Dairy farmers with 50 to 70 cows can't find people for every milking. They need a single-box milking robot: a stall that takes one cow at a time, day and night, where a three-axis electric arm cleans her teats, puts four milking cups on and brings them back. She is fed meanwhile, her teats are sprayed afterwards, and the cups are rinsed before the next cow. Cows come and go on one long side; the other is the operator's. Both ends must open too, so that a fallen cow can be got out.

It stands on flat concrete among dung, hooves, hose jets and hot acid and alkali washes. Power, air at 6 bar, water and feed (two 110 mm pipes) come from above; milk leaves by 25 mm tube. ISO 20966 applies: one leaking valve must not let wash water into the tank. This is a middle-priced machine. The maker is an ordinary dairy-equipment firm with a general metal shop, and suppliers for castings, mouldings, rubber, profiles, drives and controls.

| Need | Target or limit |
|---|---|
| Volume | 300 a year |
| Floor space, gates shut | 4.0 x 3.5 m |
| Height | 2.8 m |
| Mass | 1,300 kg |
| Payload at the cups | 5 kg |
| Teat tips above the mat | 350 to 650 mm |
| Udder's place along the stall | within 600 mm |
| Teats | 60 to 180 mm apart, heights up to 50 mm different |
| Arm from rest to under the udder | 6 s |
| Cow's push on the wall, or mid-leaf on a shut gate | 1,500 N |
| After a stop, or loss of power or air | arm stays up; any gate opens by a push |
| Supply | 400 V three-phase, 6 kW |

The designer's answer:

## What a low udder leaves for the arm

The lowest teat tip hangs 350 mm above the mat. The arm has to duck about 30 mm to pass it. A cup and its carrier take 200 + 34 mm. That leaves 86 mm between the arm's underside and the mat, so no drive fits under the cups. The other load cases are the arm's own weight far out, a cow leaning on wall or gate, and daily hot washing.

## Reaching in from behind the wall

| Choice | Taken | Rejected, and why |
|---|---|---|
| Where the arm is carried | Hung from a carriage behind the cow-side wall | Rails on the floor would lie in dung and wash water |
| Reach across the stall | Swinging beam | A straight slide needs about 800 mm of stroke from its column to the stall's middle, and parks that length on the operator's side |
| Bringing the cups | All four on one carrier | Fetching them singly means four trips; the swing alone takes 1.1 s each way, 9 s in all |
| Gate drive | Air cylinders | A self-locking screw drive would hold the cow in when power fails |

The order is travel, lift, swing. Two rails 330 mm apart carry the carriage, a vertical mast on it guides the slide, and the column hangs from the slide. The beam parks along the stall. Its head is cranked 40 degrees, so that the cups come under the udder while the beam stays ahead of the hind legs.

## Forces on the three axes

The masses are estimates: carriage 40 kg, slide 28 kg, column and arm 58 kg, payload 5 kg. The 22-tooth belt pulleys have a pitch radius of 35 mm.

| Axis | Needs | Gets |
|---|---|---|
| Travel, ±500 mm | 131 kg x 2 m/s² = 262 N, plus friction | 19 N m / 0.035 m = 543 N |
| Lift, -420 to +60 mm | 91 kg x 9.81 = 893 N | 44 N m / 0.035 m = 1,257 N |
| Swing, -5 to +90° | (58 x 0.6² + 5 x 1²) x 2 rad/s² = 52 N m | 38 N m x 48/18 = 101 N m, 95 rated |

The lift has no counterweight. A spring-applied brake holds it and slips at 64 / 0.035 = 1,830 N, before the belt's teeth give at 2,000 N.

With the whole 58 kg taken 0.6 m out and the payload at 1 m, the tilting moment is 390 N m. That puts 23 MPa into the 88.9 x 3 mm column and 3.1 kN on each of two taper roller bearings, whose cups stand 124 mm apart. The slide's wheels are 360 mm apart in height. Ribs behind the slide's 12 mm plate make it a channel.

## One carrier, four uneven teats

The arm's own axes bring one seated cup at a time under its teat and lift it until the vacuum takes hold. That cup's air cylinder then lets go, and the cup hangs on its teat, trailing a cord, while the arm moves on. The cord runs round a sheave, so it pays out twice the stroke: 2 x (150 - 25) = 250 mm. The last 25 mm keep the cord tight as it stretches. A 25 mm bore with a 10 mm rod pulls 247 N, so 123 N reaches the cup.

Two counter-rotating brushes on a side arm clean the teats. A spray nozzle stands on the carrier's nose. Once the arm is parked, the lift presses the cups 10 mm into a sprung plate with four rinsing jets.

## Gates that hold a cow and let her go

A shut gate has its piston fully in. Air on 50 mm bore pulls 990 N, and an air-applied end lock adds 2,000 N. On the front gate, 2,990 N x 0.253 m / 0.45 m holds 1,680 N at mid-leaf; a side gate holds 2,460 N. The side gates are the longest, so their stiles and bows have 4 mm walls.

A stop, a power cut or loss of air vents both the cylinder and its lock. The side gates carry guide loops for arriving and leaving cows. The loops share one space, so only one side gate may open at a time.

## What 300 a year can pay for

| Pieces | Material | Process, and what it asks |
|---|---|---|
| Frame, portal, gates | 304 tube and hollow section | Sawn, bent, notched in jigs, welded; tube ends are saddled |
| Walls, cabinets, covers | 304 sheet, mostly 1.5 and 2 mm | Laser and brake; bend radii and corner reliefs |
| Beam and head | 304 sheet, mainly 3 mm | Laser, brake, welding |
| Rails, mast | Aluminium 6063-T6 | Own extrusions: about 940 m and 330 m a year, enough for dies |
| Carriage and slide plates | Aluminium 6061-T6 | Laser-cut, drilled, anodised |
| Spindle, bearing housing, cylinder posts | 304 | Turned |
| Cup bases | Stainless 316 | Turned; wash acid stands in them |
| Cup shells | PPSU | Moulded, 1,200 a year; 1° of draft, gate turned off |
| Cup carrier, brush gear case | Acetal | Milled; 300 don't pay for a mould |
| Screen gaskets, receiver pad | EPDM | Die-cut |

Servos with gearboxes, belts, wheels, bearings, cylinders, liners, teat laser, pumps, valves, heater and the cabinets' controls are bought.

## Leads that never change length

Nine leads and tubes cross the travel in an energy chain; seven of them go on across the lift in an equal one. Each has 20 links of 45.5 mm. The bend takes π x 52 = 163 mm, so 747 mm of straight run remains in every position, and one run gives what the other takes. A conduit with slack crosses the swing.

Milk and pulse hoses leave the arm's tail in a wrapped bundle on a spring balancer. In the tall cabinet, two shut valves with an open bleed between them part wash water from the tank line.

## Building and mending it

1. Weld frame and portal; ream the rail dowel holes afterwards, from one jig.
2. Fit the rails, then the carriage with mast, slide and swing unit from the bench, then the chains and the wall sheets.
3. Build the arm on the bench and bolt it to the column by six M8 bolts.
4. Hang gates and manger, and join the tall cabinet.
5. Fit the doors and the cable tray, lay hoses and leads, then close the side cabinet's roof.

The root box opens by four screws and the beam's tray by six. The manger comes off with its trough and cylinder by six bolts.

## Check against the brief

| Target | Verdict |
|---|---|
| 300 a year | The processes suit it; shop hours and the middle price have still to be worked out |
| 4.0 x 3.5 m | Met: 3.57 x 3.13 m with guide loops, latch and key |
| 2.8 m high | Met: 2.47 m at the camera |
| 1,300 kg | Estimates run from 950 to about 1,100 kg; to be weighed |
| 5 kg payload | Drives and column carry it on the estimated masses; to be tested |
| Teat tips 350 to 650 mm | Cups met: mouths reach 269 to 689 mm with the arm no higher than parked, where it clears the wall. **Brushes missed** below about 425 mm: they have to come in under the tips, and stand 34 mm above their axis, whose lowest place is 390 mm; such udders are cleaned by hand. The brush arm must carry them at least 75 mm lower (425 - 350). Its motor has only 50 mm over the head's roof and its bracket 70 mm over the cups, so both must move as well; where to has to be worked out |
| 600 mm along the stall | Met: 1,000 mm less about 190 mm between the four teats' positions |
| Uneven teats | 250 mm of cord; to be tested on cows |
| 6 s | Lift 0.7 + brush arm 1.7 + swing 1.1 + lift 0.3 = 3.8 s, and about 0.8 s of ramps: 4.6 s. An udder far to the rear adds about 1 s of travel, and a low one takes the lift's whole 420 mm, 0.8 s instead of 0.7: 5.7 s. Not shown: the 0.3 s to spare rests on guessed ramps, which have to be worked out from the drives, and timed. For this the controller must let the lift down at 500 mm/s, driven by its own weight, where the model has 250; the motor's 150 rpm allow 150 / 60 x 220 = 550 mm/s. At the 250 mm/s at which it rises, the last case would take 6.5 s |
| 1,500 N push | Air and locks hold 1,680 N at the weakest gate; strength of the welded gates and wall to be worked out and tested |
| Stop or failure | Brake holds the arm, vented air frees the gates; lock release under load to be tested |
| 6 kW | Heater 3.0, pumps 1.65, 24 V supply 0.48, arm drives 0.63: 5.8 kW before losses. With a fifth lost in motors and supplies, all at once would take 3.0 + 2.76 / 0.8 = 6.5 kW. So the controller must keep the heater off while the 0.55 kW milk pump runs: 3.0 + 2.21 / 0.8 = 5.8 kW. Too close to call on guessed losses: the suppliers' figures have to be added up, and power and hot water tested |
| ISO 20966 | Two valves and a bleed guard the tank; to be tested |
| Hose jets, hot acid and alkali | **Open**: acid attacks acetal, so carrier and gear case need another plastic, such as PP, or proof in the wash's own acid. The control box's IP54 vents stand no jet; the cabinet's shelter has to be tested |
| 50 to 70 cows, day and night | Time per cow, and life of belts, cords and hoses, to be worked out |
| Ends that open | Front leaf 900 mm, rear leaves 420 mm each; getting a cow out to be tried |
| Supplies from above | Met: through the tall cabinet's roof; milk by a 25 mm ferrule |

Weak spots remain:

- While one cup goes on, its seated neighbour may push another teat aside, by an estimated 15 mm. If that costs a cup its teat, the seats need another layout, which has still to be worked out: with teats 60 to 180 mm apart, wider spacing alone would only move the clash to other udders.
- The arm's tail swings about 340 mm past the cabinet's face, and its milk hoses about 520 mm, so the operator's floor there must be kept clear. **Guarding is missed** here: a hip-high sheet guard must close this sweep off, with a gate whose switch stops the arm. It fits beside the tall cabinet, 620 mm deep past that face, if it stays below the side doors, which swing out 1,003 mm above the floor. Its gate has to be worked out, and so has the tall cabinet's inner door, which folds back through the guard's line. The tail passes at most 280 mm behind it, within a hand's reach, so the sweep also needs a lid below the doors, or a light curtain that stops the arm. Whether the operator can reach the screen over it has to be tried.
- At the lowest lift, the milk hoses run only about 20 mm above the floor. Unless trials show them clear of dung, the valves' outlets must be raised.
- No kick load has been proved on the head; head, column and swing bearings have to be worked out for one before release.

The model that follows has neither the guard nor the lower brushes yet, and both hold up its release.

design.py (build123d, millimetres) builds the pieces and their assembly, and ends with product, the parts list, where each made piece names the folder of its shop programs. Its other words: bodies: what moves as one, the first standing still; joins: how the copies of a body hold; joints: a tree, each at 0 in the pose drawn; loops: pins that close a linkage; couples: gears, screws, belts and cables; springs: their two ends; cables: drawn only; order: each copy with the way it comes from, and how far; show: about six seconds of the product at work; stands: false if it is held, hung or bolted down; mounted: what a wall, door or bench holds; yearly: how many are made in a year; spec: the ratings, loads, sizes and flows of such a product; drives: what moves each axis; tools: tool points with their payload; tolerances: datums, sizes and fits that matter, by piece. Part 1 of 9:

FILE: design.py
"""Single-box milking robot with an electric hanging arm.

x runs from the rear post to the head end, y from the gates through the cow-side wall (0) to the operator, z up from the stall floor.
"""
import math
from collections import namedtuple
from functools import cache

from build123d import *

XP, XN, YP, YN, UP, DOWN = (1, 0, 0), (-1, 0, 0), (0, 1, 0), (0, -1, 0), (0, 0, 1), (0, 0, -1)
LOW = (Align.CENTER, Align.CENTER, Align.MIN)
SKIN, LIGHT_SKIN = 2, 1.5  # sheet that cows lean on or that carries something; that of doors, roofs and panels
BEND_R = {1.5: 2, 2: 2, 3: 4, 4: 5, 5: 6.5, 8: 12}  # inside radius on the brake, by thickness
CLEAR = {3: 3.4, 4: 4.5, 5: 5.5, 6: 6.6, 8: 9, 10: 11, 12: 13.5}  # clearance holes
PITCH = {3: 0.5, 4: 0.7, 5: 0.8, 6: 1, 8: 1.25, 10: 1.5, 12: 1.75, 16: 2}
HEADS = {  # head diameter (across flats on a hexagon), head height, key
    "ISO4762": {3: (5.5, 3, 2.5), 4: (7, 4, 3), 5: (8.5, 5, 4), 6: (10, 6, 5), 8: (13, 8, 6), 10: (16, 10, 8)},
    "ISO7380": {4: (7.6, 2.2, 2.5), 5: (9.5, 2.75, 3), 6: (10.5, 3.3, 4), 8: (14, 4.4, 5)},
    "ISO4017": {8: (13, 5.3, 0)},
}
NUTS = {4: (7, 3.2), 5: (8, 4.7), 6: (10, 5.2), 12: (18, 10.8), 16: (22, 5), 22: (27, 5), 25: (32, 6)}  # across flats, height
NUT_HOLE = {5: 7, 6: 9, 8: 11}
RIVET_NUTS = {  # blind rivet nuts: thread, length as set, thread at the far end, the sheet that they grip
    "M5 rivet nut": (5, 9.8, 5.5, "0.5-3"), "Short M6 rivet nut": (6, 11.2, 6.5, "0.5-3"), "M6 rivet nut": (6, 13.7, 6.5, "3-5.5"), "M8 rivet nut": (8, 15.4, 8, "3-5.5")}
GROMMETS = {"Tube grommet": (12, 8, 3, 17), "Lead grommet": (25, 19, 2, 31), "Hose grommet": (40, 32, 3, 48), "Duct grommet": (70, 60, 2, 78), "Floor grommet": (70, 60, 4, 78)}  # hole, bore, panel, flange
TUBE_HOLE, LEAD_HOLE, HOSE_HOLE, DUCT_D, _ = [sizes[0] for sizes in GROMMETS.values()]

# Frame: hollow sections are (along y, along z, wall)
STALL_L, STALL_W = 2680, 980  # between the portal posts; from the wall to the gates
FOOT_T, ANCHOR_HOLE = 8, 13.5  # M12 floor anchors
POST, POST_WALL, POST_TOP = 80, 3, 2005
BEAM_L = STALL_L - POST
TOP_BEAM, LOW_BEAM, RAIL_BEAM, BAND, STUD = (60, 100, 3), (60, 60, 2), (40, 80, 4), (40, 60, 2), (40, 40, 3)  # sections
WALL_Z, WALL_TOP, WALL_SEAM = 900, 1945, 1300
WALL_SCREW_X, WALL_SCREW_Z = (100, 680, 1250, 1350, 1860, 2580), (930, 1925)
WALL_HOLE_D, WALL_HOLES = 25, [(x, 1580) for x in (150, 2360)]
RAIL_Z, RAIL_X, RAIL_L = (1180, 1510), 1140, 1560  # heights, middle and length of the travel rails
RAIL_BOLT_X = [RAIL_X + 230 * k for k in range(-3, 4)]
SPACER_D = 16  # sleeves round M8 screws
RAIL_DOWEL, RAIL_DOWEL_X, RAIL_DOWEL_IN, RAIL_DOWEL_HOLES = (10, 24), (-575, 575), 18, (9.97, 10.03)  # tight in the rail, free in the beam
BRIDGE_X, BRIDGE_SCREW = (RAIL_X - 850, RAIL_X + 850), 35  # the travel belt's pulleys
CONTROL_BOLT_X, FRAME_EARTH_X, WELD_BOSS = (2095, 2335), 2450, (16, 6, 16)  # the frame is earthed at a welded boss
CABLE_TRAY_Y, CABLE_TRAY = 290, (100, 30)  # under the roof
RINSER_AT = (900, 413, 975)  # the nozzle that rinses the brushes
ANTENNA_X, ANTENNA_W, ANTENNA_Z, ANTENNA_SCREW = 2085, 300, (700, 1580), 120
HEAD_POST_X, READER_Z = 2180, 320
CABINET_D, CABINET_Z, DOOR_Z = 480, 940, (1000, 1950)
FACE_Y = CABINET_D - SKIN  # what the operator-side sheets lie on
SEAMS = (313, 1122, 1558, 2367)  # end panel, door, screen panel, door, end panel
OUTRIGGER_X = (-20, STALL_L + 20)
STUD_X = [x + side * STUD[0] / 2 for x, side in zip(SEAMS, (-1, 1, -1, 1))]
DOOR_PIN, DOOR_PIVOT, DOOR_PIVOT_IN = (8, 75), 40, 16  # from the doorway's edge and from the door's face
DOOR_PIVOT_X, DOOR_PIVOT_Y = (SEAMS[0] + DOOR_PIVOT, SEAMS[3] - DOOR_PIVOT), CABINET_D - DOOR_PIVOT_IN
DOOR_SWITCH_Z, DOOR_SWITCH_T, DOOR_SWITCH_SCREWS = 1780, 13, (-20, 20)
DOOR_SWITCH_REACH, SWITCH_FLAG, SWITCH_GAP = 46, (40, 50, 3), 3  # from the stud's middle to the head; the flag on the door that it senses
BALANCER_X, BALANCER_SCREW = 1700, 55  # the reel whose cord carries the hose bundle
ROOF = [(SKIN, POST_TOP), (32, POST_TOP), (32, 2050), (82, 2098), (399, 2098), (FACE_Y, 2000), (FACE_Y, DOOR_Z[1] + 2)]  # inner face
ROOF_L, ROOF_SCREW_Y, ROOF_LEAD_X, ROOF_LEAD_Z = (STALL_L + POST) / 2, 14, 235, 2030  # the roof is in two halves
ROOF_SCREW_X = [x + k * ROOF_L for k in (0, 1) for x in (250, 1050)]
RINSE_BOLT_Z, TALL_BOLT_Z = (660, 900), (1400, 1700)
FENCE_NUT_Y, FENCE_NUT_Z = -15, (250, 560, 760, 880)  # in the rear post's end face, for the barn's fence
DUCT_AT = (410, 1860)  # cable way into the tall cabinet
SILL_TOP = 42
MAT_T, MAT_Y, GRATE = 15, (-1150, -8), (420, -480, 570, 350)  # the grate's middle and size
GRATE_T, GRATE_SLOT, GRATE_PITCH, GRATE_RIB = 12, (220, 28), 52, 70  # a rib across the middle halves the bars' span
BUMPER_D, BUMPER_WALL, BUMPER_Z, BUMPER_R = 33.7, 4, 1110, 55
BUMPER_X, BUMPER_FOOT, BUMPER_SCREW_Z = (110, 1230), (60, 6), (1050, RAIL_Z[0])  # each foot is bolted through the wall to a stay and the rail beam
BUMPER_PATH = [(BUMPER_X[0], -BUMPER_FOOT[1], 0), (BUMPER_X[0], -105, 0), (700, -105, 0), (830, -140, 0), (BUMPER_X[1], -140, 0), (BUMPER_X[1], -BUMPER_FOOT[1], 0)]
MAST_X, MAST_LEAN, MAST_L, MAST, MAST_ACCESS = 70, 50, 740, (50, 30, 2), 10
SCREEN_X, SCREEN_Z, SCREEN_BOLTS = 1340, 1215, [(x, z) for x in (-45, 45) for z in (-110, 110)]
SCREEN_LEADS = [(x, -175) for x in (-40, 40)]

# Portal
PORTAL_D, PORTAL_WALL, PORTAL_Z, PORTAL_R = 48.3, 3, 1976, 100
SADDLE_D, PORTAL_EAR = 48.5, 12  # the notcher's cutter; how far a coped end stops short of the other tube's axis
TOP_RAIL_Y = -800
HOOP_PATH = [(0, 0, FOOT_T), (0, 0, PORTAL_Z), (0, STALL_W, PORTAL_Z)]
CENTRE_POST_PATH = [(0, 0, FOOT_T), (0, 0, PORTAL_Z), (0, STALL_W + TOP_RAIL_Y - PORTAL_EAR, PORTAL_Z)]
HINGE_OFF, HINGE_Y, HINGE_T, HINGE_Z = 75, -45, 10, (135.5, 1835)
BUSH_D, PIVOT_D = 23, 20
TIE_OFF = 335  # the ties either side of the centre post carry the side gates' cylinders
STUB_L, STUB_PIN_Y, STUB_GUSSET = 280, -225, (200, 190, 5)  # gussets
POST_HOLE, SPIGOT_D = 25, 12  # a gate's cylinder post goes through both walls of its tube; the manger's have a spigot
GATE_D, GATE_WALL, BOW_WALL, SIDE_WALL, GATE_EAR = 40, 2, 3, 4, 9  # the side gates' stiles and bows are thicker inside
LEVELS = [180 + 270 * k for k in range(7)]  # gate rails
DECK_SIZE, DECK_Y, VALVE_BOX_X, VALVE_BOX_SCREW = (760, 480, 2), -560, 230, 115

# Gates: each stands on its hinge axis, with its leaf along x
SIDE_LEAF, REAR_LEAF, FRONT_LEAF, BOW_R, REAR_BOW_R = 1165, 420, 900, 150, 110
STILE_Z, PLUG_COLLAR = (152, 1828), 5
SIDE_LUG, REAR_LUG, FRONT_LUG = 530, 240, 255  # where the cylinders push
LOOP_AT, LOOP_ANGLE, LOOP_RUN, LOOP_R = 1100, 22, 1020, 95
LOOP_H = LEVELS[4] - LEVELS[3]
STRUT_AT, BRACE_FROM, BRACE_TO = 710, 380, 800  # along the loop, along the leaf, along the loop
RUMP_PATH = [(GATE_EAR, 0, 0), (470, 0, 0), (590, -70, 0), (860, -70, 0), (980, 0, 0), (SIDE_LEAF - GATE_EAR, 0, 0)]
PLUG, SIDE_PLUG = [[(8, 0), (GATE_D / 2 - 0.5, 0), (GATE_D / 2, 0.5), (GATE_D / 2, PLUG_COLLAR), (r, PLUG_COLLAR), (r, 27), (r - 1, 28), (8, 28)] for r in (GATE_D / 2 - wall - 0.1 for wall in (GATE_WALL, SIDE_WALL))]
HINGE_SCREW, EYE_SCREW, MANGER_SCREW = (PIVOT_D, 20, 16, 22, 30, 14), (16, 25, 12, 18, 24, 11), (12, 16, 10, 16, 18, 9)  # ISO 7379

# Air cylinders, ISO 15552. A gate is shut with its piston fully in, where the closing air and the end lock that it works hold it, and open at the end of the stroke
Ram = namedtuple("Ram", "bore size rod thread dead tail nose eye eye_w pin")
GATE_RAM, MANGER_RAM, RAM_CAP, AIR_MPA = Ram(50, 64, 20, 16, 106, 27, 37, 64, 21, 16), Ram(40, 54, 16, 12, 105, 25, 30, 50, 15.6, 12), 33, 0.6
SIDE_STROKE, END_STROKE, MANGER_STROKE, EXTENSION_L = 400, 250, 125, 180
SIDE_SHUT, END_SHUT, MANGER_OPEN = [k.tail + k.dead + k.nose + k.eye + more for k, more in ((GATE_RAM, SIDE_STROKE), (GATE_RAM, END_STROKE + EXTENSION_L), (MANGER_RAM, MANGER_STROKE))]  # pin to pin
TIE_PIN_Y = math.sqrt(SIDE_SHUT ** 2 - (HINGE_OFF + SIDE_LUG - TIE_OFF) ** 2) - STALL_W
STUB_X = [x + way * math.sqrt(END_SHUT ** 2 - (HINGE_Y - lug - STUB_PIN_Y) ** 2) for x, way, lug in ((-HINGE_OFF, 1, REAR_LUG), (STALL_L + HINGE_OFF, -1, FRONT_LUG))]
RAM_POST_H = 53.4
RAM_REACH = RAM_POST_H + EYE_SCREW[1] / 2
RAM_Z = LEVELS[-1] + GATE_D / 2 + RAM_REACH
RAM_POST = [(0, -48), (11.4, -48), (12.4, -47), (12.4, 0), (15, 0), (15, RAM_POST_H - 0.5), (14.5, RAM_POST_H), (0, RAM_POST_H)]
EXTENSION = [(0, 0), (12, 0), (12.5, 0.5), (12.5, EXTENSION_L), (6.8, EXTENSION_L), (6.8, EXTENSION_L + 4), (8, EXTENSION_L + 4), (8, EXTENSION_L + 23), (7, EXTENSION_L + 24), (0, EXTENSION_L + 24)]

# Manger, in the front gate's frame: x along the leaf, y away from the cow
MANGER_X, MANGER_FACE, MANGER_TOP = (45, 805), GATE_D / 2, 1130
HOOD = [(22, 190), (342, 190), (395, 250), (395, 890), (22, MANGER_TOP)]
BUSH_FLANGE, END_PLAY, HOOD_DRAIN_X, HOOD_DRAIN_Y = 1.5, 0.5, (200, 650), 200  # the second hinge plate is welded on over a shim, with the leaf in place
TROUGH_X, TROUGH_PIVOT, TROUGH_PLAY, MANGER_T = (81, 671), (58, 400), 3, 5  # sides and cheeks carry the cylinder's posts
TROUGH = [(335, 660), (335, 560), (30, 432), (30, 815)]
WINDOW_Z, EDGE_D = (390, 1050), 21.3  # tubes round the edges that the cow's head meets; shut, 210 is left between them
TROUGH_ARM, MANGER_ANCHOR, MANGER_FLANGE, MANGER_BOLT_Z = 180, (80, 840), (30, 8), (260, 660, 1060)
MANGER_REACH = (MANGER_X[1] - MANGER_T - TROUGH_X[1]) / 2
MANGER_POST_H = MANGER_REACH - MANGER_SCREW[1] / 2
MANGER_POST = [(0, -4), (5.4, -4), (5.9, -3.5), (5.9, 0), (12.5, 0), (12.5, MANGER_POST_H - 0.5), (12, MANGER_POST_H), (0, MANGER_POST_H)]
MANGER_BOLT_X = (MANGER_X[0] - MANGER_FLANGE[0] / 2, MANGER_X[1] + MANGER_FLANGE[0] / 2)
FUNNEL_D, FUNNEL_L, FUNNEL_LEAN, FUNNEL_AT = 76, 150, 40, (150, 110)  # along the leaf, down the hood's roof
CHUTE_L = 130  # the funnel runs on under the roof, and ends over the open trough

# Arm drives; all but the column's lower end and the mast's foot is behind the covers
COLUMN_X, COLUMN_Y, ARM_Z = 1140, 305, 470  # parked
TRAVEL, LIFT, SWING = (-500, 500), (-420, 60), (-5, 90)
RAIL_Y = SKIN + RAIL_BEAM[0]
RAIL_SECTION = [(0, -25), (32, -25), (32, 35), (24, 43), (20, 43), (12, 35), (12, 20), (0, 20)]
VEE_Y, VEE_TIP, WHEEL_D, WHEEL_W, WHEEL_ROOT, WHEEL_GAP = RAIL_Y + 22, 45, 72, 28, 26, 20  # the gap: from a wheel's middle to its plate
WHEEL_OFF = WHEEL_ROOT + 0.03
PLATE_T = 12
CARRIAGE_Y, CARRIAGE_W, CARRIAGE_WHEEL_X, CARRIAGE_CLAMP_X = VEE_Y + WHEEL_GAP, 400, (-165, -88, 88, 165), 128
CARRIAGE_WHEEL_Z = (RAIL_Z[0] - VEE_TIP - WHEEL_OFF, RAIL_Z[1] + VEE_TIP + WHEEL_OFF)
BELT_Z = sum(RAIL_Z) / 2
BELT_W, BELT_T, BELT_PITCH, SMALL_TEETH, SWING_TEETH, BIG_TEETH, PITCH_LINE = 25, 2, 10, 22, 18, 48, 0.85  # AT10
TOOTH_GAP = (5.2, 8.2, 2.6)  # for an AT10 tooth, 5 wide at its tip and 2.5 high: width at the floor and at the mouth, depth
PULLEY_W, PULLEY_FLANGE = 32, 2
BRIDGE_W, BRIDGE_T, MOTOR_PLATE_T, TENSION_LUG = 120, 5, 8, 20
LIFT_MAST_Y, LIFT_MAST_Z, LIFT_MAST_SCREW_Z = CARRIAGE_Y + PLATE_T, (880, 1990), (1110, 1250, 1440, 1580)
MAST_HALF = [(55, 0), (55, 28), (49, 28), (49, 36), (55, 36), (55, 82), (65, 82), (73, 90), (73, 94), (65, 102), (44, 102), (44, 72)]
MAST_CHAMBER, MAST_FLOOR, MAST_FRONT, MAST_VEE = (12, 43, 6, 64), 72, 102, (75, 92)
SLIDE_Y = LIFT_MAST_Y + MAST_VEE[1] + WHEEL_GAP
SLIDE_OUTLINE = [(-160, 1080), (226, 1080), (226, 1365), (160, 1430), (160, 1745), (20, 1745), (20, 1694), (-20, 1694), (-20, 1745), (-160, 1745)]
SLIDE_RIB_X, SLIDE_RIB = 148, [(0, 1085), (35, 1085), (80, 1250), (80, 1450), (35, 1740), (0, 1740)]  # behind the plate, outside the wheels: they make it a channel
SLIDE_RIB_SCREW_Z = (1098, 1240, 1310, 1390, 1470, 1560, 1650, 1725)
SLIDE_WHEEL_Z, SLIDE_CLAMP_Z = (1350, 1710), 1560
LIFT_PULLEY_Z, LIFT_STOP_Z, LIFT_PLATE_SCREWS = (940, 1930), (1064, 1696), [(x, z) for x in (-54, 54) for z in (-50, 50)]
IDLER_GUARD, IDLER_GUARD_SCREW_Y = (76, 109, 120), (20, 55)  # its width, front and height
CLAMP_L, CLAMP_BACK, CLAMP_H, CLAMP_SCREW = 120, -12, 33, 25  # twelve teeth
KEEPER, KEEPER_SCREWS = (30, 3), [(x, 18) for x in (-45, 0, 45)]
STOP_BLOCK, STOP_SCREWS, BUFFER_UP, RAIL_STOP = (50, 24, 30), (30, 43), 17, 716  # the stops' faces, from the rail's middle
GEAR_70, GEAR_90, GEAR_L = (70, 52, 62, 5, 16, 36), (90, 68, 80, 6, 22, 44), 70  # body, pilot, bolt circle, thread, shaft, its length
MOTOR_ADAPTER, LIFT_PLATE = 24, (144, 130)
SHAFT_KEYS = {16: (5, 2), 22: (6, 2.5)}  # DIN 6885: width, and how far it stands out
SHORT_SPACER, LONG_SPACER = 10, 54
DECK_Z, STEADY_Z, SHELF_T, SHELF_SCREW_X, SHELF_FRONT = 1270, 1110, 20, (-68, -46, 46, 68), 72
SWING_MOTOR_X, SWING_MOTOR_SCREWS = 158, [(x, y) for x in (-40, 40) for y in (-56, 56)]
SHELF_HALF, DECK_END, DECK_FRONT = 88, SWING_MOTOR_X + 66, 84
GUARD_H, GUARD_SCREW_X = 94, (-60, 68, 196)  # the swing belt's guard, above the deck's underside
HOUSING_D, HOUSING_BORE, HOUSING_Z, HOUSING_PCD, BEARING_Z = 100, 71, (1105, 1300), 116, (1132, 1256)  # the backs of the two cups
BEARING_32010, SEAL, V_RING_D, GREASE_Z = (50, 80, 20, 15.5), (45, 80, 10), 78, 1195  # a lip seal above, a V-ring below
SPINDLE_SEAT, SPINDLE_SLIP, HOUSING_SEAT = 50.01, 49.992, 79.976  # the middles of 50 k6, 50 h6 and 80 N7: only the lower cone's own seat is tight
COLUMN_D, COLUMN_WALL, COLUMN_TOP = 88.9, 3, 1080
BEAM_W, BEAM_H, PAD_T, FLANGE_D, FLANGE_T, FLANGE_PCD, FLANGE_PILOT = 160, 130, 14, 150, 12, 122, 60
FLANGE_Z = ARM_Z + BEAM_H + PAD_T
BIG_PULLEY_Z, BIG_BORE, KEY = 1308, 40, (12, 8, 25)
COLLAR_H, LUG_Z, LUG_ANGLE, SWING_STOP_R, SWING_STOP_ANGLES, STOP_SLEEVE_D = 16, 1088, 47.5, 74, (19, 161), 36
COLUMN_CLAMP_Z, COLUMN_CLAMP = 990, (28, 3)  # its width and thickness
JUNCTION_AT, JUNCTION_SCREW = (150, 1165), 52
SWING_LOOP = (112, -176, 845)  # the apex of the conduit's bow, from the column's axis

# Energy chains: the travel's lies in a trough behind the mast, the lift's hangs beside the slide, and the tie plate on the mast holds an end of each. x is from the parked column
CHAIN, CHAIN_INSIDE, CHAIN_R, CHAIN_PITCH, CHAIN_LINKS = (74, 36), (58, 26), 52, 45.5, 20  # width and height, outside and inside
CHAIN_END, CHAIN_SCREWS, CHAIN_WINDOW = 45, [(25, z) for z in (-16, 16)], 24  # an end link's length and its screws, from its pin; the gap between two cross bars
CHAIN_OUT = CHAIN_R + CHAIN[1] / 2
CHAIN_LANES = [(across, 5.5) for across in (22, 11, 0, -11, -22)] + [(across, -7) for across in (16.5, 5.5, -5.5, -16.5)]  # across the chain, and outward from its middle
CHAIN_AHEAD = 155  # as parked, each chain's fixed end lies so far ahead of its moving end
CHAIN_RUNS = [(CHAIN_LINKS * CHAIN_PITCH - math.pi * CHAIN_R + side * CHAIN_AHEAD) / 2 for side in (1, -1)]  # from the bend to these ends' pins
TRAVEL_CHAIN_X, TRAVEL_CHAIN_Y, LIFT_CHAIN_Y, LIFT_CHAIN_Z = -50, 50, 166, 1405  # the moving ends' pins
CHAIN_TROUGH_X, CHAIN_TROUGH_Z, CHAIN_TROUGH_HALF, CHAIN_TROUGH_LIP = (-620, 760), 1640, 40, 20
TIE_PLATE_X, TIE_PLATE_Z = SLIDE_RIB_X + PLATE_T / 2 + 2 * CHAIN_OUT, CHAIN_TROUGH_Z + 2 * CHAIN_OUT  # the faces that the chains' ends lie on
TIE_FLANGE, TIE_SCREW_UP = (150, 62), (20, 50)  # the tie plate's flange on the mast: its end and height
TIE_HOLE, TIE_HOLE_Y, TROUGH_TIE_X, PLATE_TIE_X, SLIDE_TIE = 6, (-28, 0, 28), (250, 410, 570, 730), (40, 100), (214, 1245)  # holes for cable ties

# Arm: its origin lies on the swing axis, level with the beam's underside, and the beam points to -x
ARM_T, BEAM_X, BEAM_CHAMFER, BEAM_NOTCH = 3, (-645, 140), 30, (-220, 25)
TRAY_FLANGE, TRAY_SCREW_X, TRAY_SCREW_Z = 48, (-605, -140, 100), 34
RIB_T, RIB_X, RIB_HOLE, HOSE_WINDOW = 5, (BEAM_X[0], -400, -60), 22.25, (116, 42, 91)  # ribs
CORD_Y, CORD_Z, CORD_ANCHOR_Z, CORD_STROKE, SHEAVE_Z, SHEAVE_R = (54, 18, -18, -54), 40, 60, 150, 70, 10  # cord cylinders
CORD_SPARE, ADJUSTER = 25, (30, 15)  # stroke that is left when a cup seats; the cord adjuster's thread, and how much of it stands behind the rib
COVER_X, COVER_W, COVER_H, COVER_SCREW_X, COVER_SCREW_UP, COVER_LEAD = (BEAM_X[0], -110), 92, 62, (-560, -160), 20, (-615, 36)
ARM_VALVES_X, ARM_VALVES_SCREW, TUBE_HOLE_X, CONDUIT_X, SUPPLY_TUBE_Y = -420, 90, -270, 108, 34
ROOT_T, ROOT_X, ROOT_W, ROOT_Z, ROOT_TOP = 5, (BEAM_X[1], 495), 264, -10, (205, 150)
ROOT_FLOOR_Z, ROOT_SCREW_X, ROOT_SCREW_Z, MILK_VALVE_X, MILK_VALVE_Y, PULSE_HOLE_X = 10, (190, 450), 32, 420, (84, 28, -28, -84), 335
ELBOW_DROP, ELBOW_L, FOREMILK_HOLES = 33, 45, [(335, y) for y in (-70, 70)]  # the milk leaves level under the box, 20 above the floor at the lift's lower end
WRAP_D, WRAP_AT, WRAP_SCREW = 62, (420, -175, 85), 44  # the hose bundle and its clamp
BOARD, BOARD_HOLES, STANDOFF = (186, 90, 1.6), [(x, y) for x in (-74, 0, 74) for y in (-40, 40)], 10
BOARD_BOX, BOARD_BOX_X, BOARD_BOX_FLOOR, BOARD_BOX_LUG, BOARD_LID_T = (212, 116, 50), 222, 8, 113, 4
BOARD_LID_SCREWS, BOARD_ENTRY_Z, BOARD_PLUG_Y = [(x, y) for x in (-99, 99) for y in (-51, 51)], 40, -30
BOARD_ENTRIES = dict(zip(("supply", "brush", "milk 1", "milk 2", "milk 3", "milk 4", "air", "laser", "cups", "brush arm"), range(-81, 82, 18)))  # along the box's wall

# Head: x from the knee toward the cups
KNEE_X, CRANK = -680, 40
HEAD_SIDE = [(40, 0), (290, 0), (290, 38), (172, 195), (162, 275), (95, 268), (40, 215)]
HOSE_GUARD, GUARD_START, GUARD_SCREWS = (160, 45, 10), 22, [(x, -12) for x in (30, 130)]  # along each cheek's slope
HEAD_LAP = 15  # how far the head's sides overlap the beam
LASER_UP, LASER_SCREW, LASER_SLOT = 49, 53, (84, 20)  # up the roof's front band
CARRIER_HALF, CARRIER_H, CARRIER_SCREWS = [(180, 80), (360, 80), (374, 60), (430, 56)], 34, [(198, 21), (276, 21)]
PILLAR_D = 12  # steel pillars through the carrier take its screws
TEAT_NOZZLE_X, TEAT_NOZZLE_DEPTH, SPRAY_LEAN, TEAT_INLET_Z = 418, 15, 25, 9  # the teat spray stands on the carrier's nose, between the far cups
CUPS = [(335, -54), (402, -29), (402, 29), (335, 54)]
CUP_SEAT, CORD_HOLE, CORD_BEND, GROOVE, CLUSTER_X = 32, 8, 6, (6, 12), 368  # seats and grooves
CUP_H, CUP_BASE_Z, SHELL_Z, SHELL_D, MILK_PORT_Z, PULSE_PORT_Z = 200, 12, (66, 182), 44, 29, 47
CUP_FOOT = [(2, -16), (3, -16), (3.85, -13.5), (3.85, -12.15), (16.5, 0.5), (18.5, 0.5), (19, 1), (19, CUP_BASE_Z), (14.9, CUP_BASE_Z), (14.9, 19.2), (14.5, 19.6), (6, 19.6), (6, 8), (2, 8)]
# The liner's tail is pulled through the shell's floor until its bead catches
CUP_THREAD, SHELL_FLOOR, SHELL_NECK, PULSE_HOLES, BARREL_Z = (36, 1.5), (55.5, 58.5), 8.5, (24, 4, 2.5), 64  # the pulse holes' circle, number and size; where the liner can fold, 136 under its mouth
CUP_BASE = [(0, 20), (15, 20), (15, 12.5), (15.5, CUP_BASE_Z), (20, CUP_BASE_Z), (20, SHELL_Z[0]), (18.8, SHELL_Z[0]), (18.5, 65.5), (18.5, 62.5), (CUP_THREAD[0] / 2, 62), (CUP_THREAD[0] / 2, 51.5),
            (13.5, 51.5), (13.5, 41), (8.5, 41), (7.7, 40), (7.7, 36), (5.5, 36), (5.5, 23.5), (0, 23.5)]
SHELL_GROOVE, CUP_PIN, BLEED = (16.9, SHELL_Z[0] - 2.65, 2.65), (3, 40, 16), (0.8, 11)  # radius, z and width, for the O-ring; the pin and its z; the air bleed
MILK_NIPPLE, PULSE_NIPPLE = (14, 1.5, 12, 42), (8, 1, 15, 42)  # diameter, wall, and its ends from the cup's axis
CORD_EYE = [(2, -RIB_T - 2.5), (3.5, -RIB_T - 4), (10.5, -RIB_T - 4), (11, -RIB_T - 3), (11, 0), (13, 0), (13, 3), (3.5, 3), (2, 1.5)]
EYE_GROOVE = (10.5, -RIB_T - 1.4, 1.3)  # for a DIN 471 ring 22

# Brush arm: its origin lies on the actuator's flange, and it is parked along +x
BRUSH_PIVOT, BRUSH_SHIFT, ACTUATOR, ACTUATOR_SCREWS = (-555, 115, 127), 150, 70, [(x, z) for x in (-25, 95) for z in (-72, -40)]
ACTUATOR_END = 125  # its racks lie along the beam
HUB_T, HUB_PCD, BRUSH_BAR, BRUSH_BAR_X = 6, 60, (30, 30, 2), (-30, 340)
BRUSH_SHELF_X, BRUSH_SHELF_Y, BRUSH_SHELF_Z, BRACKET_T, GUSSET_X = (235, 345), 195, 180, 4, 284
CASE, CASE_AT, LID_T, LID_SCREWS, CASE_FEET = (166, 100, 36), (295, 105), 14, [(x, y) for x in (-70, 70) for y in (-38, 38)], [(x, 8) for x in (-60, 60)]
MODULE, GEAR_TEETH, BACKLASH, GEAR_Z, GEAR_PIN_Z = 2, 36, 0.3, (17, 25, 35), 21  # gears
BRUSH_X = [side * MODULE * GEAR_TEETH / 2 for side in (-1, 1)]
BEARING_6001, POCKET_Z, POCKET_D, MOTOR_PCD, SEAL_D = (12, 28, 8), 16, 80, 44, 22
SHAFT_SEAT, SHAFT_SLIP, CASE_SEAT, SEAT_LEAD = 12.005, 11.975, 28.01, 0.5  # the middles of 12 k5, 12 f7 and 28 H7: a 6001 is tight on its shaft, and slides into case and lid
CASE_DOWELS, DOWEL_HOLES, LID_RING_R, MOTOR_RING_R, RING_GROOVE = [(0, y) for y in (-32, 32)], (3.93, 4.1), 43.25, 27.25, (2.5, 1.5)
BRUSH_D, BRUSH_Z, SHAFT_FLAT, FLAT_L, TANG = 68, (56, 166), 4.5, 30, (3, 7)
SHAFT_SEAT_END = CASE[2] + BEARING_6001[2]  # beyond it the front bearing passes freely over the seal's track
BRUSH_SHAFT = [(0, 8), (5.5, 8), (SHAFT_SEAT / 2, 8.5), (SHAFT_SEAT / 2, SHAFT_SEAT_END), (SHAFT_SLIP / 2, SHAFT_SEAT_END + 1), (SHAFT_SLIP / 2, 159.5), (5.5, 160), (0, 160)]
GEAR_HUB = [(6.05, POCKET_Z + 0.1), (8, POCKET_Z + 0.1), (8, GEAR_Z[0]), (14, GEAR_Z[0]), (14, GEAR_Z[2]), (8, GEAR_Z[2]), (8, CASE[2] - 0.1), (6.05, CASE[2] - 0.1)]

# Rinse head
RINSE_T, RINSE_Z, RINSE_Y, RINSE_END_Z, HANGER_BOLT_Z = 8, 860, 380, (810, 930), (860, 910)
RINSE_BRACE_Y, RINSE_BRACE_LEAN, RINSE_STRUT_Y, RINSE_STRUT_LEAN = 115, 28, 355, 14
JETTER_H, JET_PLATE_T, HANGER_T, JET_SCREWS = 22, 8, 8, [(CLUSTER_X, y) for y in (-30, 30)]
JET_GUIDE, JET_TRAVEL, JET_SPRING = (10, 60, 8, 13, 16, 7), 25, (2, 20, 8, 60)  # ISO 7379; the springs' wire, diameter, coils and free length
JET_GAP, TONGUE_W, STAY_D, STAY_TOP, STAY_FOOT_Y = JET_GUIDE[1] - HANGER_T, 44, 8, (20, 918), 75  # the stay runs from the hanger's upright to its tongue
JET_PLATE_Z = ARM_Z + CARRIER_H + CUP_H + 1 + JETTER_H
JETTER = [(2.5, -15), (20, -15), (26, -JETTER_H), (27, -JETTER_H), (28, 1 - JETTER_H), (28, -1), (27, 0), (6, 0), (6, 21), (5, 22), (5, 42), (4, 44), (2.5, 44)]
JETTER_GROOVE = (4.3, 32, 6)  # holds the hose

# Doors: pans, each drawn onto a rubber pad by a quarter-turn latch; the side doors turn on spring pins, the tall ones on butt hinges
DOOR_GAP, DOOR_SLIT, DOOR_PLAY, DOOR_D, LATCH_IN, LATCH_GRIP, LATCH_D = 4, 3, 2, 28, 40, SKIN + STUD[0], 22.3
DOOR_PAD, PAD_SQUEEZE, DOOR_STOP_Y, DOOR_POST = (10, 3), 0.8, 200, (40, 40, 2)
BUTT_HINGE, KNUCKLE_D, HINGE_PIN_D, BUTT_HINGE_Y = (60, 50, 2), 10, 6, 700
SIDE_DOOR, TALL_DOOR = (SEAMS[1] - SEAMS[0], DOOR_Z[1] - DOOR_Z[0] - DOOR_PLAY), (410, 1907)  # the doorways

# Touch screen
SCREEN_CASE, SCREEN_WINDOW, SCREEN_TILT, SCREEN_FORK = (360, 320, 90), (250, 188, -30), 15, 70
SCREEN_PIVOT, SCREEN_OFF, EAR_T, FRICTION_T, TILT_STOP = 50, 24, 4, 2, 22.5  # from the panel to the pivot, and on to the case
SCREEN_STUDS, STOP_BUTTON_Y = [(x, SCREEN_WINDOW[2] + y) for x in (-150, 150) for y in (-80, 80)], 115
SCREEN_RIM, FLAT_GASKET, GASKET_GAP, PANEL_FLANGE = (16, 5), 2, 1.7, (320, 216)  # the rim's width and thickness; the gaskets, free and squeezed
SCREEN_INSIDE = (SCREEN_CASE[0] - 2 * SKIN, SCREEN_CASE[1] - 2 * SKIN)
SCREEN_SCREWS = [(i * (SCREEN_INSIDE[0] - SCREEN_RIM[0]) / 6, j * (SCREEN_INSIDE[1] - SCREEN_RIM[0]) / 6) for i in (-3, -1, 1, 3) for j in (-3, -1, 1, 3) if 3 in (abs(i), abs(j))]
SCREEN_GLANDS = [(x, -SCREEN_CASE[1] / 2, 60) for x, _ in SCREEN_LEADS]

# Control box behind the front door
CONTROL_AT, CONTROL_BOX, CONTROL_T, CONTROL_RIM = (sum(CONTROL_BOLT_X) / 2, 1490), (300, 820, 180), 4, 18
CONTROL_LID_SCREWS, GASKET_T = [(x, y) for x in (-159, 159) for y in (-330, 0, 330)], 7
VENT, VENT_AT, ENTRY, ENTRY_Z, ENTRY_HOLES = 92, (220, 90), (150, 44), 60, [(x, y) for y in (-10, 10) for x in range(-63, 64, 18)]
SERVO_DRIVES, SERVO_DRIVE_SCREW, DIN_RAILS, DIN_SCREW = [(x, 250) for x in (-70, 0, 70)], 88, (40, -130, -285), 100
EARTH_AT, SWITCH_SHAFT = (115, 375), (6, 50, 190)  # the shaft's square, and its ends above the plate
DIN_UNITS = {  # rail, places along it, width, height, depth
    "Power supply": (0, [-75], 60, 125, 115), "Controller": (0, [5], 90, 100, 90), "Actuator contactor": (0, [66, 94], 27, 90, 95),
    "Network switch": (1, [-82], 45, 110, 80), "Safety relay": (1, [-42], 22, 100, 115), "Circuit protector": (1, [-8], 36, 90, 100), "Main switch": (1, [60], 72, 85, 70),
    "Breaker row": (2, [-74], 72, 85, 70), "Starter": (2, [-13, 33, 79], 45, 110, 95),
}

# Tall cabinet
TALL_X, TALL_Y, TALL_Z, HOOD_Z, TALL_T = (STALL_L + POST / 2 + 4, 3440), (340, 1100), (120, 2107), 1230, SKIN
TALL_DOOR_Y, TALL_DOOR_Z, TALL_FOOT_Y = (520, 410), TALL_Z[0] + STUD[1], (400, 1040)  # where the doorway starts in each side
BACK_SEAM, HOSE_DUCT = (960, 1120), (415, 560)  # y, z
FRONT_SCREWS = [(sum(TALL_X) / 2 + x, TALL_Z[1] - 22) for x in (-180, 180)]
BACK_UNITS = {"Wash display": ((3060, 1830), (300, 290, 45)), "Key switch": ((3060, 1290), (170, 60, 50))}  # on the upper back: middle, and width, height and depth
BACK_UNIT_LUG = 10  # from a unit's side to its screws
FLOOR_T, EYE_PLATE_T, FLOOR_HOLES = 4, 5, ((3200, 960), (3345, 480), (2960, 620))  # for the drain and suction hoses, the vacuum pump's exhaust, and bucket and bleed hoses
FEED_PIPES, FEED_D, COLLAR_D, FEED_TOP, DISPENSER_SCREW = ((3075, 140), (3290, 140)), 110, 104, 2400, 75
SERVICE_PIPES, SERVICE_D = ((3140, 300), (3360, 300)), 40
INLET_AT, INLET_D, INLET_SCREW, INLET_PATH = (3350, 430), 50, 38, [(0, 0, 6), (0, 0, 45), (0, 95, 120), (0, 95, 200)]  # the vacuum regulator's air
EYE_BOLTS, GLANDS = ((2790, 760), (3374, 760)), {25: (2900, 700), 16: (2950, 700)}  # the glands, by thread: mains and network
AIR_SLOT, AIR_SLOT_X, AIR_SLOT_Z = (180, 8), (2800, 3000, 3200), range(190, 420, 18)  # 560 cm2 of inlet beside the pumps
FAN_AT, FAN_HOLE, FAN_FLANGE, FAN_SCREW = (3130, 790), 220, 280, 122  # 400 m3/h through the roof keep 900 W within 7 K of the room
FAN_SCREWS = [(FAN_AT[0] + i * FAN_SCREW, FAN_AT[1] + j * FAN_SCREW) for i in (-1, 1) for j in (-1, 1)]
SPOUT_AT, SPOUT_D, SPOUT_ENDS, SPOUT_LEAN = (2930, 1400), 60, (-100, 110), 35  # the front gate's rail swings in under its mouth
BRANCH_SOCKET, BRANCH_LEG, BRANCH_ANGLE = 30, 110, 45  # joins the two dispensers' hoses
PLANT_Y, PLANT_X, PLANT_Z, PLANT_EARTH = 1068, (2790, 3375), (430, 2000), (2830, 1930)
RECEIVER_X, RECEIVER_OFF, RECEIVER_D, RECEIVER_Z, RING_Z = 2950, 150, 230, (880, 1300), (927, 1150)
SEAT_T, SEAT_HOLE, RECEIVER_PAD = 5, 200, (230, 194, 3)  # the glass stands on rubber, 5 clear of the steel
STRAP, STRAP_GAP, LINING_T, STRAP_SCREW = (25, 3), 4, 5, 138  # the split strap's width and thickness; its ears meet when the lining is squeezed by a fifth
SHOULDER_Z = RING_Z[0] + SEAT_T + RECEIVER_PAD[2]
PLANT_UNITS = {  # places on the plate, half the span of the two screws
    "Quarter sensor": ([(x, 1520) for x in (2845, 2915, 2985, 3055)], 110), "Pulsator": ([(2950, 1820)], 70), "Vacuum trap": ([(3250, 1720)], 205),
    "Water heater": ([(3260, 1150)], 275), "Dosing pump": ([(3200, 740), (3310, 740)], 70), "Diverter valve block": ([(2950, 720)], 60),
    "Water valve block": ([(2950, 530)], 55), "Air service unit": ([(3180, 540)], 75), "Spray pump": ([(3310, 540)], 70), "Plant node": ([(3122, 1530)], 100),
    "Foremilk jar": ([(2822, 545)], 80),
}
NODE_SOCKETS = [(x, y) for y in range(77, -78, -22) for x in (-14, 14)]
MILK_PUMP_AT, VACUUM_PUMP_AT, PUMP_SCREW = (2950, 880), (3180, 580), 90


# ---------------------------------------------------------------- features that many pieces share

def facing(point, z=UP, x=None):
    return Location(Plane(origin=point, x_dir=x, z_dir=z))


def polar(r, degrees):
    return r * math.cos(math.radians(degrees)), r * math.sin(math.radians(degrees))


def ring_of(pcd, count, first=45, z=0):
    return [(*polar(pcd / 2, first + 360 * k / count), z) for k in range(count)]

def spot(place, point=(0, 0, 0)):
    """Where a point of a placed piece lies in the product."""
    return tuple(round(v, 4) for v in (place * Pos(*point)).position)


def aim(place, way):
    return tuple(round(v, 6) for v in (place * Pos(*way)).position - place.position)


def block(x0, x1, y0, y1, z0, z1, mode=Mode.ADD):
    with Locations(((x0 + x1) / 2, (y0 + y1) / 2, (z0 + z1) / 2)):
        Box(abs(x1 - x0), abs(y1 - y0), abs(z1 - z0), mode=mode)


def boss(points, way, d, length, mode=Mode.ADD):
    with Locations(*[facing(p, way) for p in points]):
        Cylinder(d / 2, length, align=LOW, mode=mode)


def bore(points, way, d, depth):
    boss(points, way, d, depth, Mode.SUBTRACT)


def cope(point, way, d):
    """The saddle in a tube's end that fits it to a tube of diameter d through point."""
    with Locations(facing(point, way)):
        Cylinder(d / 2, 3 * d, mode=Mode.SUBTRACT)


def rounded(points, radii):
    """Lines and arcs along a polyline whose inner corners have these radii."""
    points = [Vector(*p) for p in points]
    edges, last = [], points[0]
    for before, corner, after, r in zip(points, points[1:], points[2:], radii):
        u, v = (before - corner).normalized(), (after - corner).normalized()
        half = math.radians(u.get_angle(v)) / 2
        start, end = corner + u * (r / math.tan(half)), corner + v * (r / math.tan(half))
        edges += [Edge.make_line(last, start), Edge.make_three_point_arc(start, corner + (u + v).normalized() * (r / math.sin(half) - r), end)]
        last = end
    return edges + [Edge.make_line(last, points[-1])]


def folded(points, t):
    """The section of a folded sheet: points follow one face, and the metal lies to their left."""
    points = [Vector(*p) for p in points]
    ways = [(b - a).normalized() for a, b in zip(points, points[1:])]
    lefts = [Vector(-w.Y, w.X) for w in ways]
    other = [p + (a + b) * (t / (1 + a.dot(b))) for p, a, b in zip(points, lefts[:1] + lefts, lefts + lefts[-1:])]
    outside = [a.cross(b).Z > 0 for a, b in zip(ways, ways[1:])]
    near = rounded(points, [BEND_R[t] + t * out for out in outside])
    far = rounded(other, [BEND_R[t] + t * (not out) for out in outside])
    return Face(Wire(near + far + [Edge.make_line(points[k], other[k]) for k in (0, -1)]))


def outline(points):
    return Face(Wire.make_polygon([(*p, 0) for p in points]))


def hollow_section(w, h, wall):
    with BuildSketch() as section:
        RectangleRounded(w, h, 2 * wall)
        RectangleRounded(w - 2 * wall, h - 2 * wall, wall, mode=Mode.SUBTRACT)
    return section.sketch


def annulus(d, wall):
    return Face(Wire.make_circle(d / 2), [Wire.make_circle(d / 2 - wall)])


def bent_tube(points, d, wall, radius):
    path = Wire(rounded(points, [radius] * len(points)))
    sweep(Plane(points[0], z_dir=Vector(points[1]) - Vector(points[0])) * annulus(d, wall), path)


def turned(profile):
    """Revolves (radius, z) corners about z."""
    revolve(Plane.XZ * outline(profile), Axis.Z)


def hexagon(af, z0, z1, mode=Mode.ADD):
    extrude(Plane.XY.offset(z0) * outline([polar(af / math.sqrt(3), 60 * k) for k in range(6)]), amount=z1 - z0, dir=UP, mode=mode)


def pan(w, h, depth, t):
    """A sheet w by h, its face on z = 0, with four flanges folded up to depth and relieved corners."""
    corner = BEND_R[t] + t + 0.5
    extrude(Plane.YZ * folded([(-h / 2, depth), (-h / 2, 0), (h / 2, 0), (h / 2, depth)], t), amount=w / 2 - corner, both=True)
    extrude(Plane.XZ * folded([(-w / 2, depth), (-w / 2, 0), (w / 2, 0), (w / 2, depth)], t), amount=h / 2 - corner, both=True)


# ---------------------------------------------------------------- standard fasteners

@cache
def make_screw(standard, d, length):
    with BuildPart() as part:
        if standard == "ISO4026":
            turned([(0, 0), (d / 2, 0), (d / 2, 0.6 - length), (d / 2 - 0.6, -length), (0, -length)])
            hexagon(d / 2, -0.45 * d, 0, Mode.SUBTRACT)
            return part.part
        head, high, key = HEADS[standard][d]
        crown = {"ISO4762": [(head / 2, 0), (head / 2, 0.9 * high), (0.45 * head, high)], "ISO4017": [(d / 2, 0), (d / 2, high)],
                 "ISO7380": [(head / 2, 0), (head / 2, 0.15 * high), (0.4 * head, 0.62 * high), (0.24 * head, high)]}[standard]
        turned([(0, -length), (d / 2 - 0.6, -length), (d / 2, 0.6 - length), *([(d / 2, 0)] if key else []), *crown, (0, high)])
        if key:
            hexagon(key, 0.45 * high, high, Mode.SUBTRACT)
        else:
            hexagon(head, 0, high)
    return part.part


@cache
def make_nut(d):
    with BuildPart() as part:
        hexagon(NUTS[d][0], 0, NUTS[d][1])
        bore([(0, 0, 0)], UP, d, NUTS[d][1])
    return part.part


@cache
def make_shoulder_screw(d, length, thread, thread_length, head, high):
    """ISO 7379; the shoulder seats on z = 0."""
    with BuildPart() as part:
        turned([(0, -thread_length), (thread / 2 - 1, -thread_length), (thread / 2, 1 - thread_length), (thread / 2, 0), (d / 2, 0), (d / 2, length),
                (head / 2, length), (head / 2, length + high - 1), (head / 2 - 1, length + high), (0, length + high)])
        hexagon(d / 2, length + high / 2, length + high, Mode.SUBTRACT)
    return part.part


@cache
def make_sleeve(d, hole, length):
    with BuildPart() as part:
        extrude(annulus(d, (d - hole) / 2), amount=length)
    return part.part


@cache
def make_rivet_nut(name):
    """As set, its thin head pressed flush with z = 0; the collar that folds behind the wall is left off"""
    d, length, threaded, _ = RIVET_NUTS[name]
    with BuildPart() as part:
        turned([(0.57 * d, 0), (NUT_HOLE[d] / 2, 0), (NUT_HOLE[d] / 2, -length), (d / 2, -length), (d / 2, threaded - length), (0.57 * d, threaded - length)])
    return part.part


@cache
def make_grommet(name):
    """The panel's outer face lies on z = 0."""
    hole, way, panel, flange = GROMMETS[name]
    with BuildPart() as part:
        turned([(way / 2, 2), (flange / 2 - 1, 2), (flange / 2, 0), (hole / 2, 0), (hole / 2, -panel), (hole / 2 + 1.2, -panel), (hole / 2 - 0.5, -panel - 2), (way / 2, -panel - 2)])
    return part.part


@cache
def make_o_ring(inside, cord):
    with BuildPart() as part:
        Torus((inside + cord) / 2, cord / 2)
    return part.part


def screws(name, points, out, place=Location()):
    """Copies of one of SCREWS, bearing on these points with their heads toward out."""
    return [place * facing(p, out) * make_screw(*SCREWS[name]) for p in points]


# ---------------------------------------------------------------- frame

def make_frame_foot():
    with BuildPart() as part:
        with BuildSketch():
            with Locations((0, 20)):
                RectangleRounded(170, 130, 8)
            with Locations((-62, 62), (62, 62)):
                Circle(ANCHOR_HOLE / 2, mode=Mode.SUBTRACT)
            Circle(6, mode=Mode.SUBTRACT)  # drains the post
        extrude(amount=FOOT_T)
    return part.part


def make_frame_post():
    """Drilled to suit either end and either hand."""
    with BuildPart() as part:
        extrude(hollow_section(POST, POST, POST_WALL), amount=POST_TOP - FOOT_T)
        bore([(0, POST / 2, z - FOOT_T) for z in RINSE_BOLT_Z], YN, NUT_HOLE[8], POST_WALL)
        bore([(POST / 2, 0, z - FOOT_T) for z in TALL_BOLT_Z], XN, NUT_HOLE[8], POST_WALL)
        bore([(-POST / 2, FENCE_NUT_Y, z - FOOT_T) for z in FENCE_NUT_Z], XP, NUT_HOLE[8], POST_WALL)
    return part.part


def make_head_post():
    with BuildPart() as part:
        extrude(hollow_section(*LOW_BEAM), amount=WALL_Z - FOOT_T)
        bore([(0, -LOW_BEAM[0] / 2, READER_Z + z - FOOT_T) for z in (-62, 62)], YP, NUT_HOLE[5], LOW_BEAM[2])
    return part.part


def make_top_beam():
    with BuildPart() as part:
        extrude(Plane.YZ.offset(POST / 2) * hollow_section(*TOP_BEAM), amount=BEAM_L)
        bore([(x, -TOP_BEAM[0] / 2, WALL_SCREW_Z[1] - POST_TOP + TOP_BEAM[1] / 2) for x in WALL_SCREW_X], YP, NUT_HOLE[6], TOP_BEAM[2])
        bore([(x, ROOF_SCREW_Y - SKIN - TOP_BEAM[0] / 2, TOP_BEAM[1] / 2) for x in ROOF_SCREW_X], DOWN, NUT_HOLE[6], TOP_BEAM[2])
    return part.part


def make_low_beam():
    with BuildPart() as part:
        extrude(Plane.YZ.offset(POST / 2) * hollow_section(*LOW_BEAM), amount=BEAM_L)
        bore([(x, -LOW_BEAM[0] / 2, 0) for x in WALL_SCREW_X], YP, NUT_HOLE[6], LOW_BEAM[2])
    return part.part


def make_rail_beam():
    """A sleeve round each rail bolt keeps the tube from being crushed. The dowel holes of both beams are reamed from one jig after welding."""
    deep, _, wall = RAIL_BEAM
    with BuildPart() as part:
        extrude(Plane.YZ.offset(POST / 2) * hollow_section(*RAIL_BEAM), amount=BEAM_L)
        bore([(x, -deep / 2, 0) for x in RAIL_BOLT_X], YP, CLEAR[8], deep)
        bore([(x, -deep / 2, 0) for x in RAIL_BOLT_X], YP, SPACER_D, wall)
        bore([(x + side * BRIDGE_SCREW, deep / 2, 0) for x in BRIDGE_X for side in (-1, 1)], YN, NUT_HOLE[8], wall)
        bore([(x, deep / 2, 0) for x in CONTROL_BOLT_X], YN, NUT_HOLE[8], wall)
        bore([(RAIL_X + x, deep / 2, 0) for x in RAIL_DOWEL_X], YN, RAIL_DOWEL_HOLES[1], wall)
        bore([(x, -deep / 2, 0) for x in BUMPER_X], YP, NUT_HOLE[8], wall)
        bore([(ANTENNA_X + side * ANTENNA_SCREW, -deep / 2, 0) for side in (-1, 1)], YP, NUT_HOLE[6], wall)
    return part.part


def make_outrigger():
    """The hole takes the cable tray's screw in the upper pair, and drains the lower."""
    with BuildPart() as part:
        extrude(hollow_section(*STUD), amount=FACE_Y - BAND[0] - POST)
        bore([(0, -STUD[1] / 2, CABLE_TRAY_Y - POST)], YP, NUT_HOLE[6], STUD[2])
    return part.part


def make_cable_tray():
    half, high = CABLE_TRAY[0] / 2, CABLE_TRAY[1]
    with BuildPart() as part:
        extrude(Plane.YZ.offset(SKIN - POST / 2) * folded([(-half, high), (-half, 0), (half, 0), (half, high)], SKIN), amount=STALL_L + POST - 2 * SKIN, dir=XP)
        bore([(x, 0, 0) for x in OUTRIGGER_X], UP, CLEAR[6], SKIN)
        bore([(x, y, 0) for x in range(140, STALL_L, 300) for y in (-28, 28)], UP, 20, SKIN)  # for cable ties
    return part.part


def make_nozzle_bracket():
    with BuildPart() as part:
        block(-15, 15, -15, FACE_Y - BAND[0] - RINSER_AT[1], 0, FOOT_T)
        bore([(0, 0, 0)], UP, 8, FOOT_T)
    return part.part


def make_spray_nozzle():
    with BuildPart() as part:
        turned([(1, -28), (2.8, -28), (3.4, -24), (3, -24), (3, -16), (4, -16), (4, 0), (5, 0), (5, 16), (3, 20), (1, 20)])
        hexagon(12, 0, 7)
        bore([(0, 0, 0)], UP, 2, 7)
    return part.part


def door_beam(section, nuts=()):
    with BuildPart() as part:
        extrude(Plane.YZ.offset(SKIN - POST / 2) * hollow_section(*section), amount=STALL_L + POST - 2 * SKIN)
        bore([(x, DOOR_PIVOT_Y - FACE_Y + section[0] / 2, section[1] / 2) for x in DOOR_PIVOT_X], DOWN, DOOR_PIN[0], section[1])
        if nuts:
            bore([(x, -section[0] / 2, 0) for x in nuts], YP, NUT_HOLE[5], section[2])
    return part.part


def make_band():
    return door_beam(BAND, (BALANCER_X - BALANCER_SCREW, BALANCER_X + BALANCER_SCREW))


def make_lintel():
    return door_beam(DOOR_POST)


def make_stud():
    """The holes take a door switch in the middle pair, and vent the others."""
    with BuildPart() as part:
        extrude(hollow_section(*DOOR_POST), amount=DOOR_Z[1] - DOOR_Z[0])
        bore([(0, -STUD[0] / 2, DOOR_SWITCH_Z + z - DOOR_Z[0]) for z in DOOR_SWITCH_SCREWS], YP, NUT_HOLE[5], DOOR_POST[2])
    return part.part


def make_door_switch():
    """Lies on the back of its stud; x points into the doorway, where its face senses the door's flag."""
    with BuildPart() as part:
        block(-14, DOOR_SWITCH_REACH + 12, -30, 30, 0, DOOR_SWITCH_T)
        fillet(part.edges().filter_by(Axis.Z), 4)
        boss([(DOOR_SWITCH_REACH, 0, 0)], DOWN, 18, LATCH_GRIP - DOOR_D - SWITCH_GAP)
        bore([(0, y, 0) for y in DOOR_SWITCH_SCREWS], UP, CLEAR[5], DOOR_SWITCH_T)
    return part.part


def make_switch_flag():
    """Welded inside the door's flange, flush with its edge; x runs from the flange."""
    long, wide, t = SWITCH_FLAG
    with BuildPart() as part:
        block(0, long, -wide / 2, wide / 2, 0, t)
        fillet(part.edges().filter_by(Axis.Z).group_by(Axis.X)[-1], 5)
    return part.part


def make_hose_balancer():
    with BuildPart() as part:
        block(-BALANCER_SCREW - 9, BALANCER_SCREW + 9, -12, 12, 0, 4)
        boss([(0, 25, 0)], UP, 90, 30)
        boss([(0, -15, 15)], YN, 14, 15)  # cord guide
        bore([(side * BALANCER_SCREW, 0, 0) for side in (-1, 1)], UP, CLEAR[5], 4)
    return part.part


def make_sill():
    """Tread pattern left off"""
    with BuildPart() as part:
        extrude(Plane.YZ * folded([(POST, FOOT_T), (POST, SILL_TOP), (0, SILL_TOP), (0, FOOT_T)], 3), amount=HEAD_POST_X - (POST + LOW_BEAM[0]) / 2, dir=XP)
    return part.part


def make_head_panel():
    """Keeps the cow's muzzle out of the hose bay."""
    with BuildPart() as part:
        block(HEAD_POST_X + LOW_BEAM[0] / 2, STALL_L - POST / 2, 10, 10 + SKIN, LEVELS[0], WALL_Z)
    return part.part


def end_panel(duct):
    """Wraps the corner of the side cabinet; the origin lies under that corner of the frame."""
    with BuildPart() as part:
        extrude(folded([(0, POST / 2 + 15 - FACE_Y), (0, 0), (SEAMS[0] + POST / 2, 0)], LIGHT_SKIN), amount=DOOR_Z[1] - CABINET_Z, dir=UP)
        if duct:
            bore([(0, DUCT_AT[0] - FACE_Y, DOOR_Z[1] - DUCT_AT[1])], XN, DUCT_D, SKIN)
    return part.part


def make_rear_panel():
    return end_panel(False)


def make_front_panel():
    return end_panel(True)
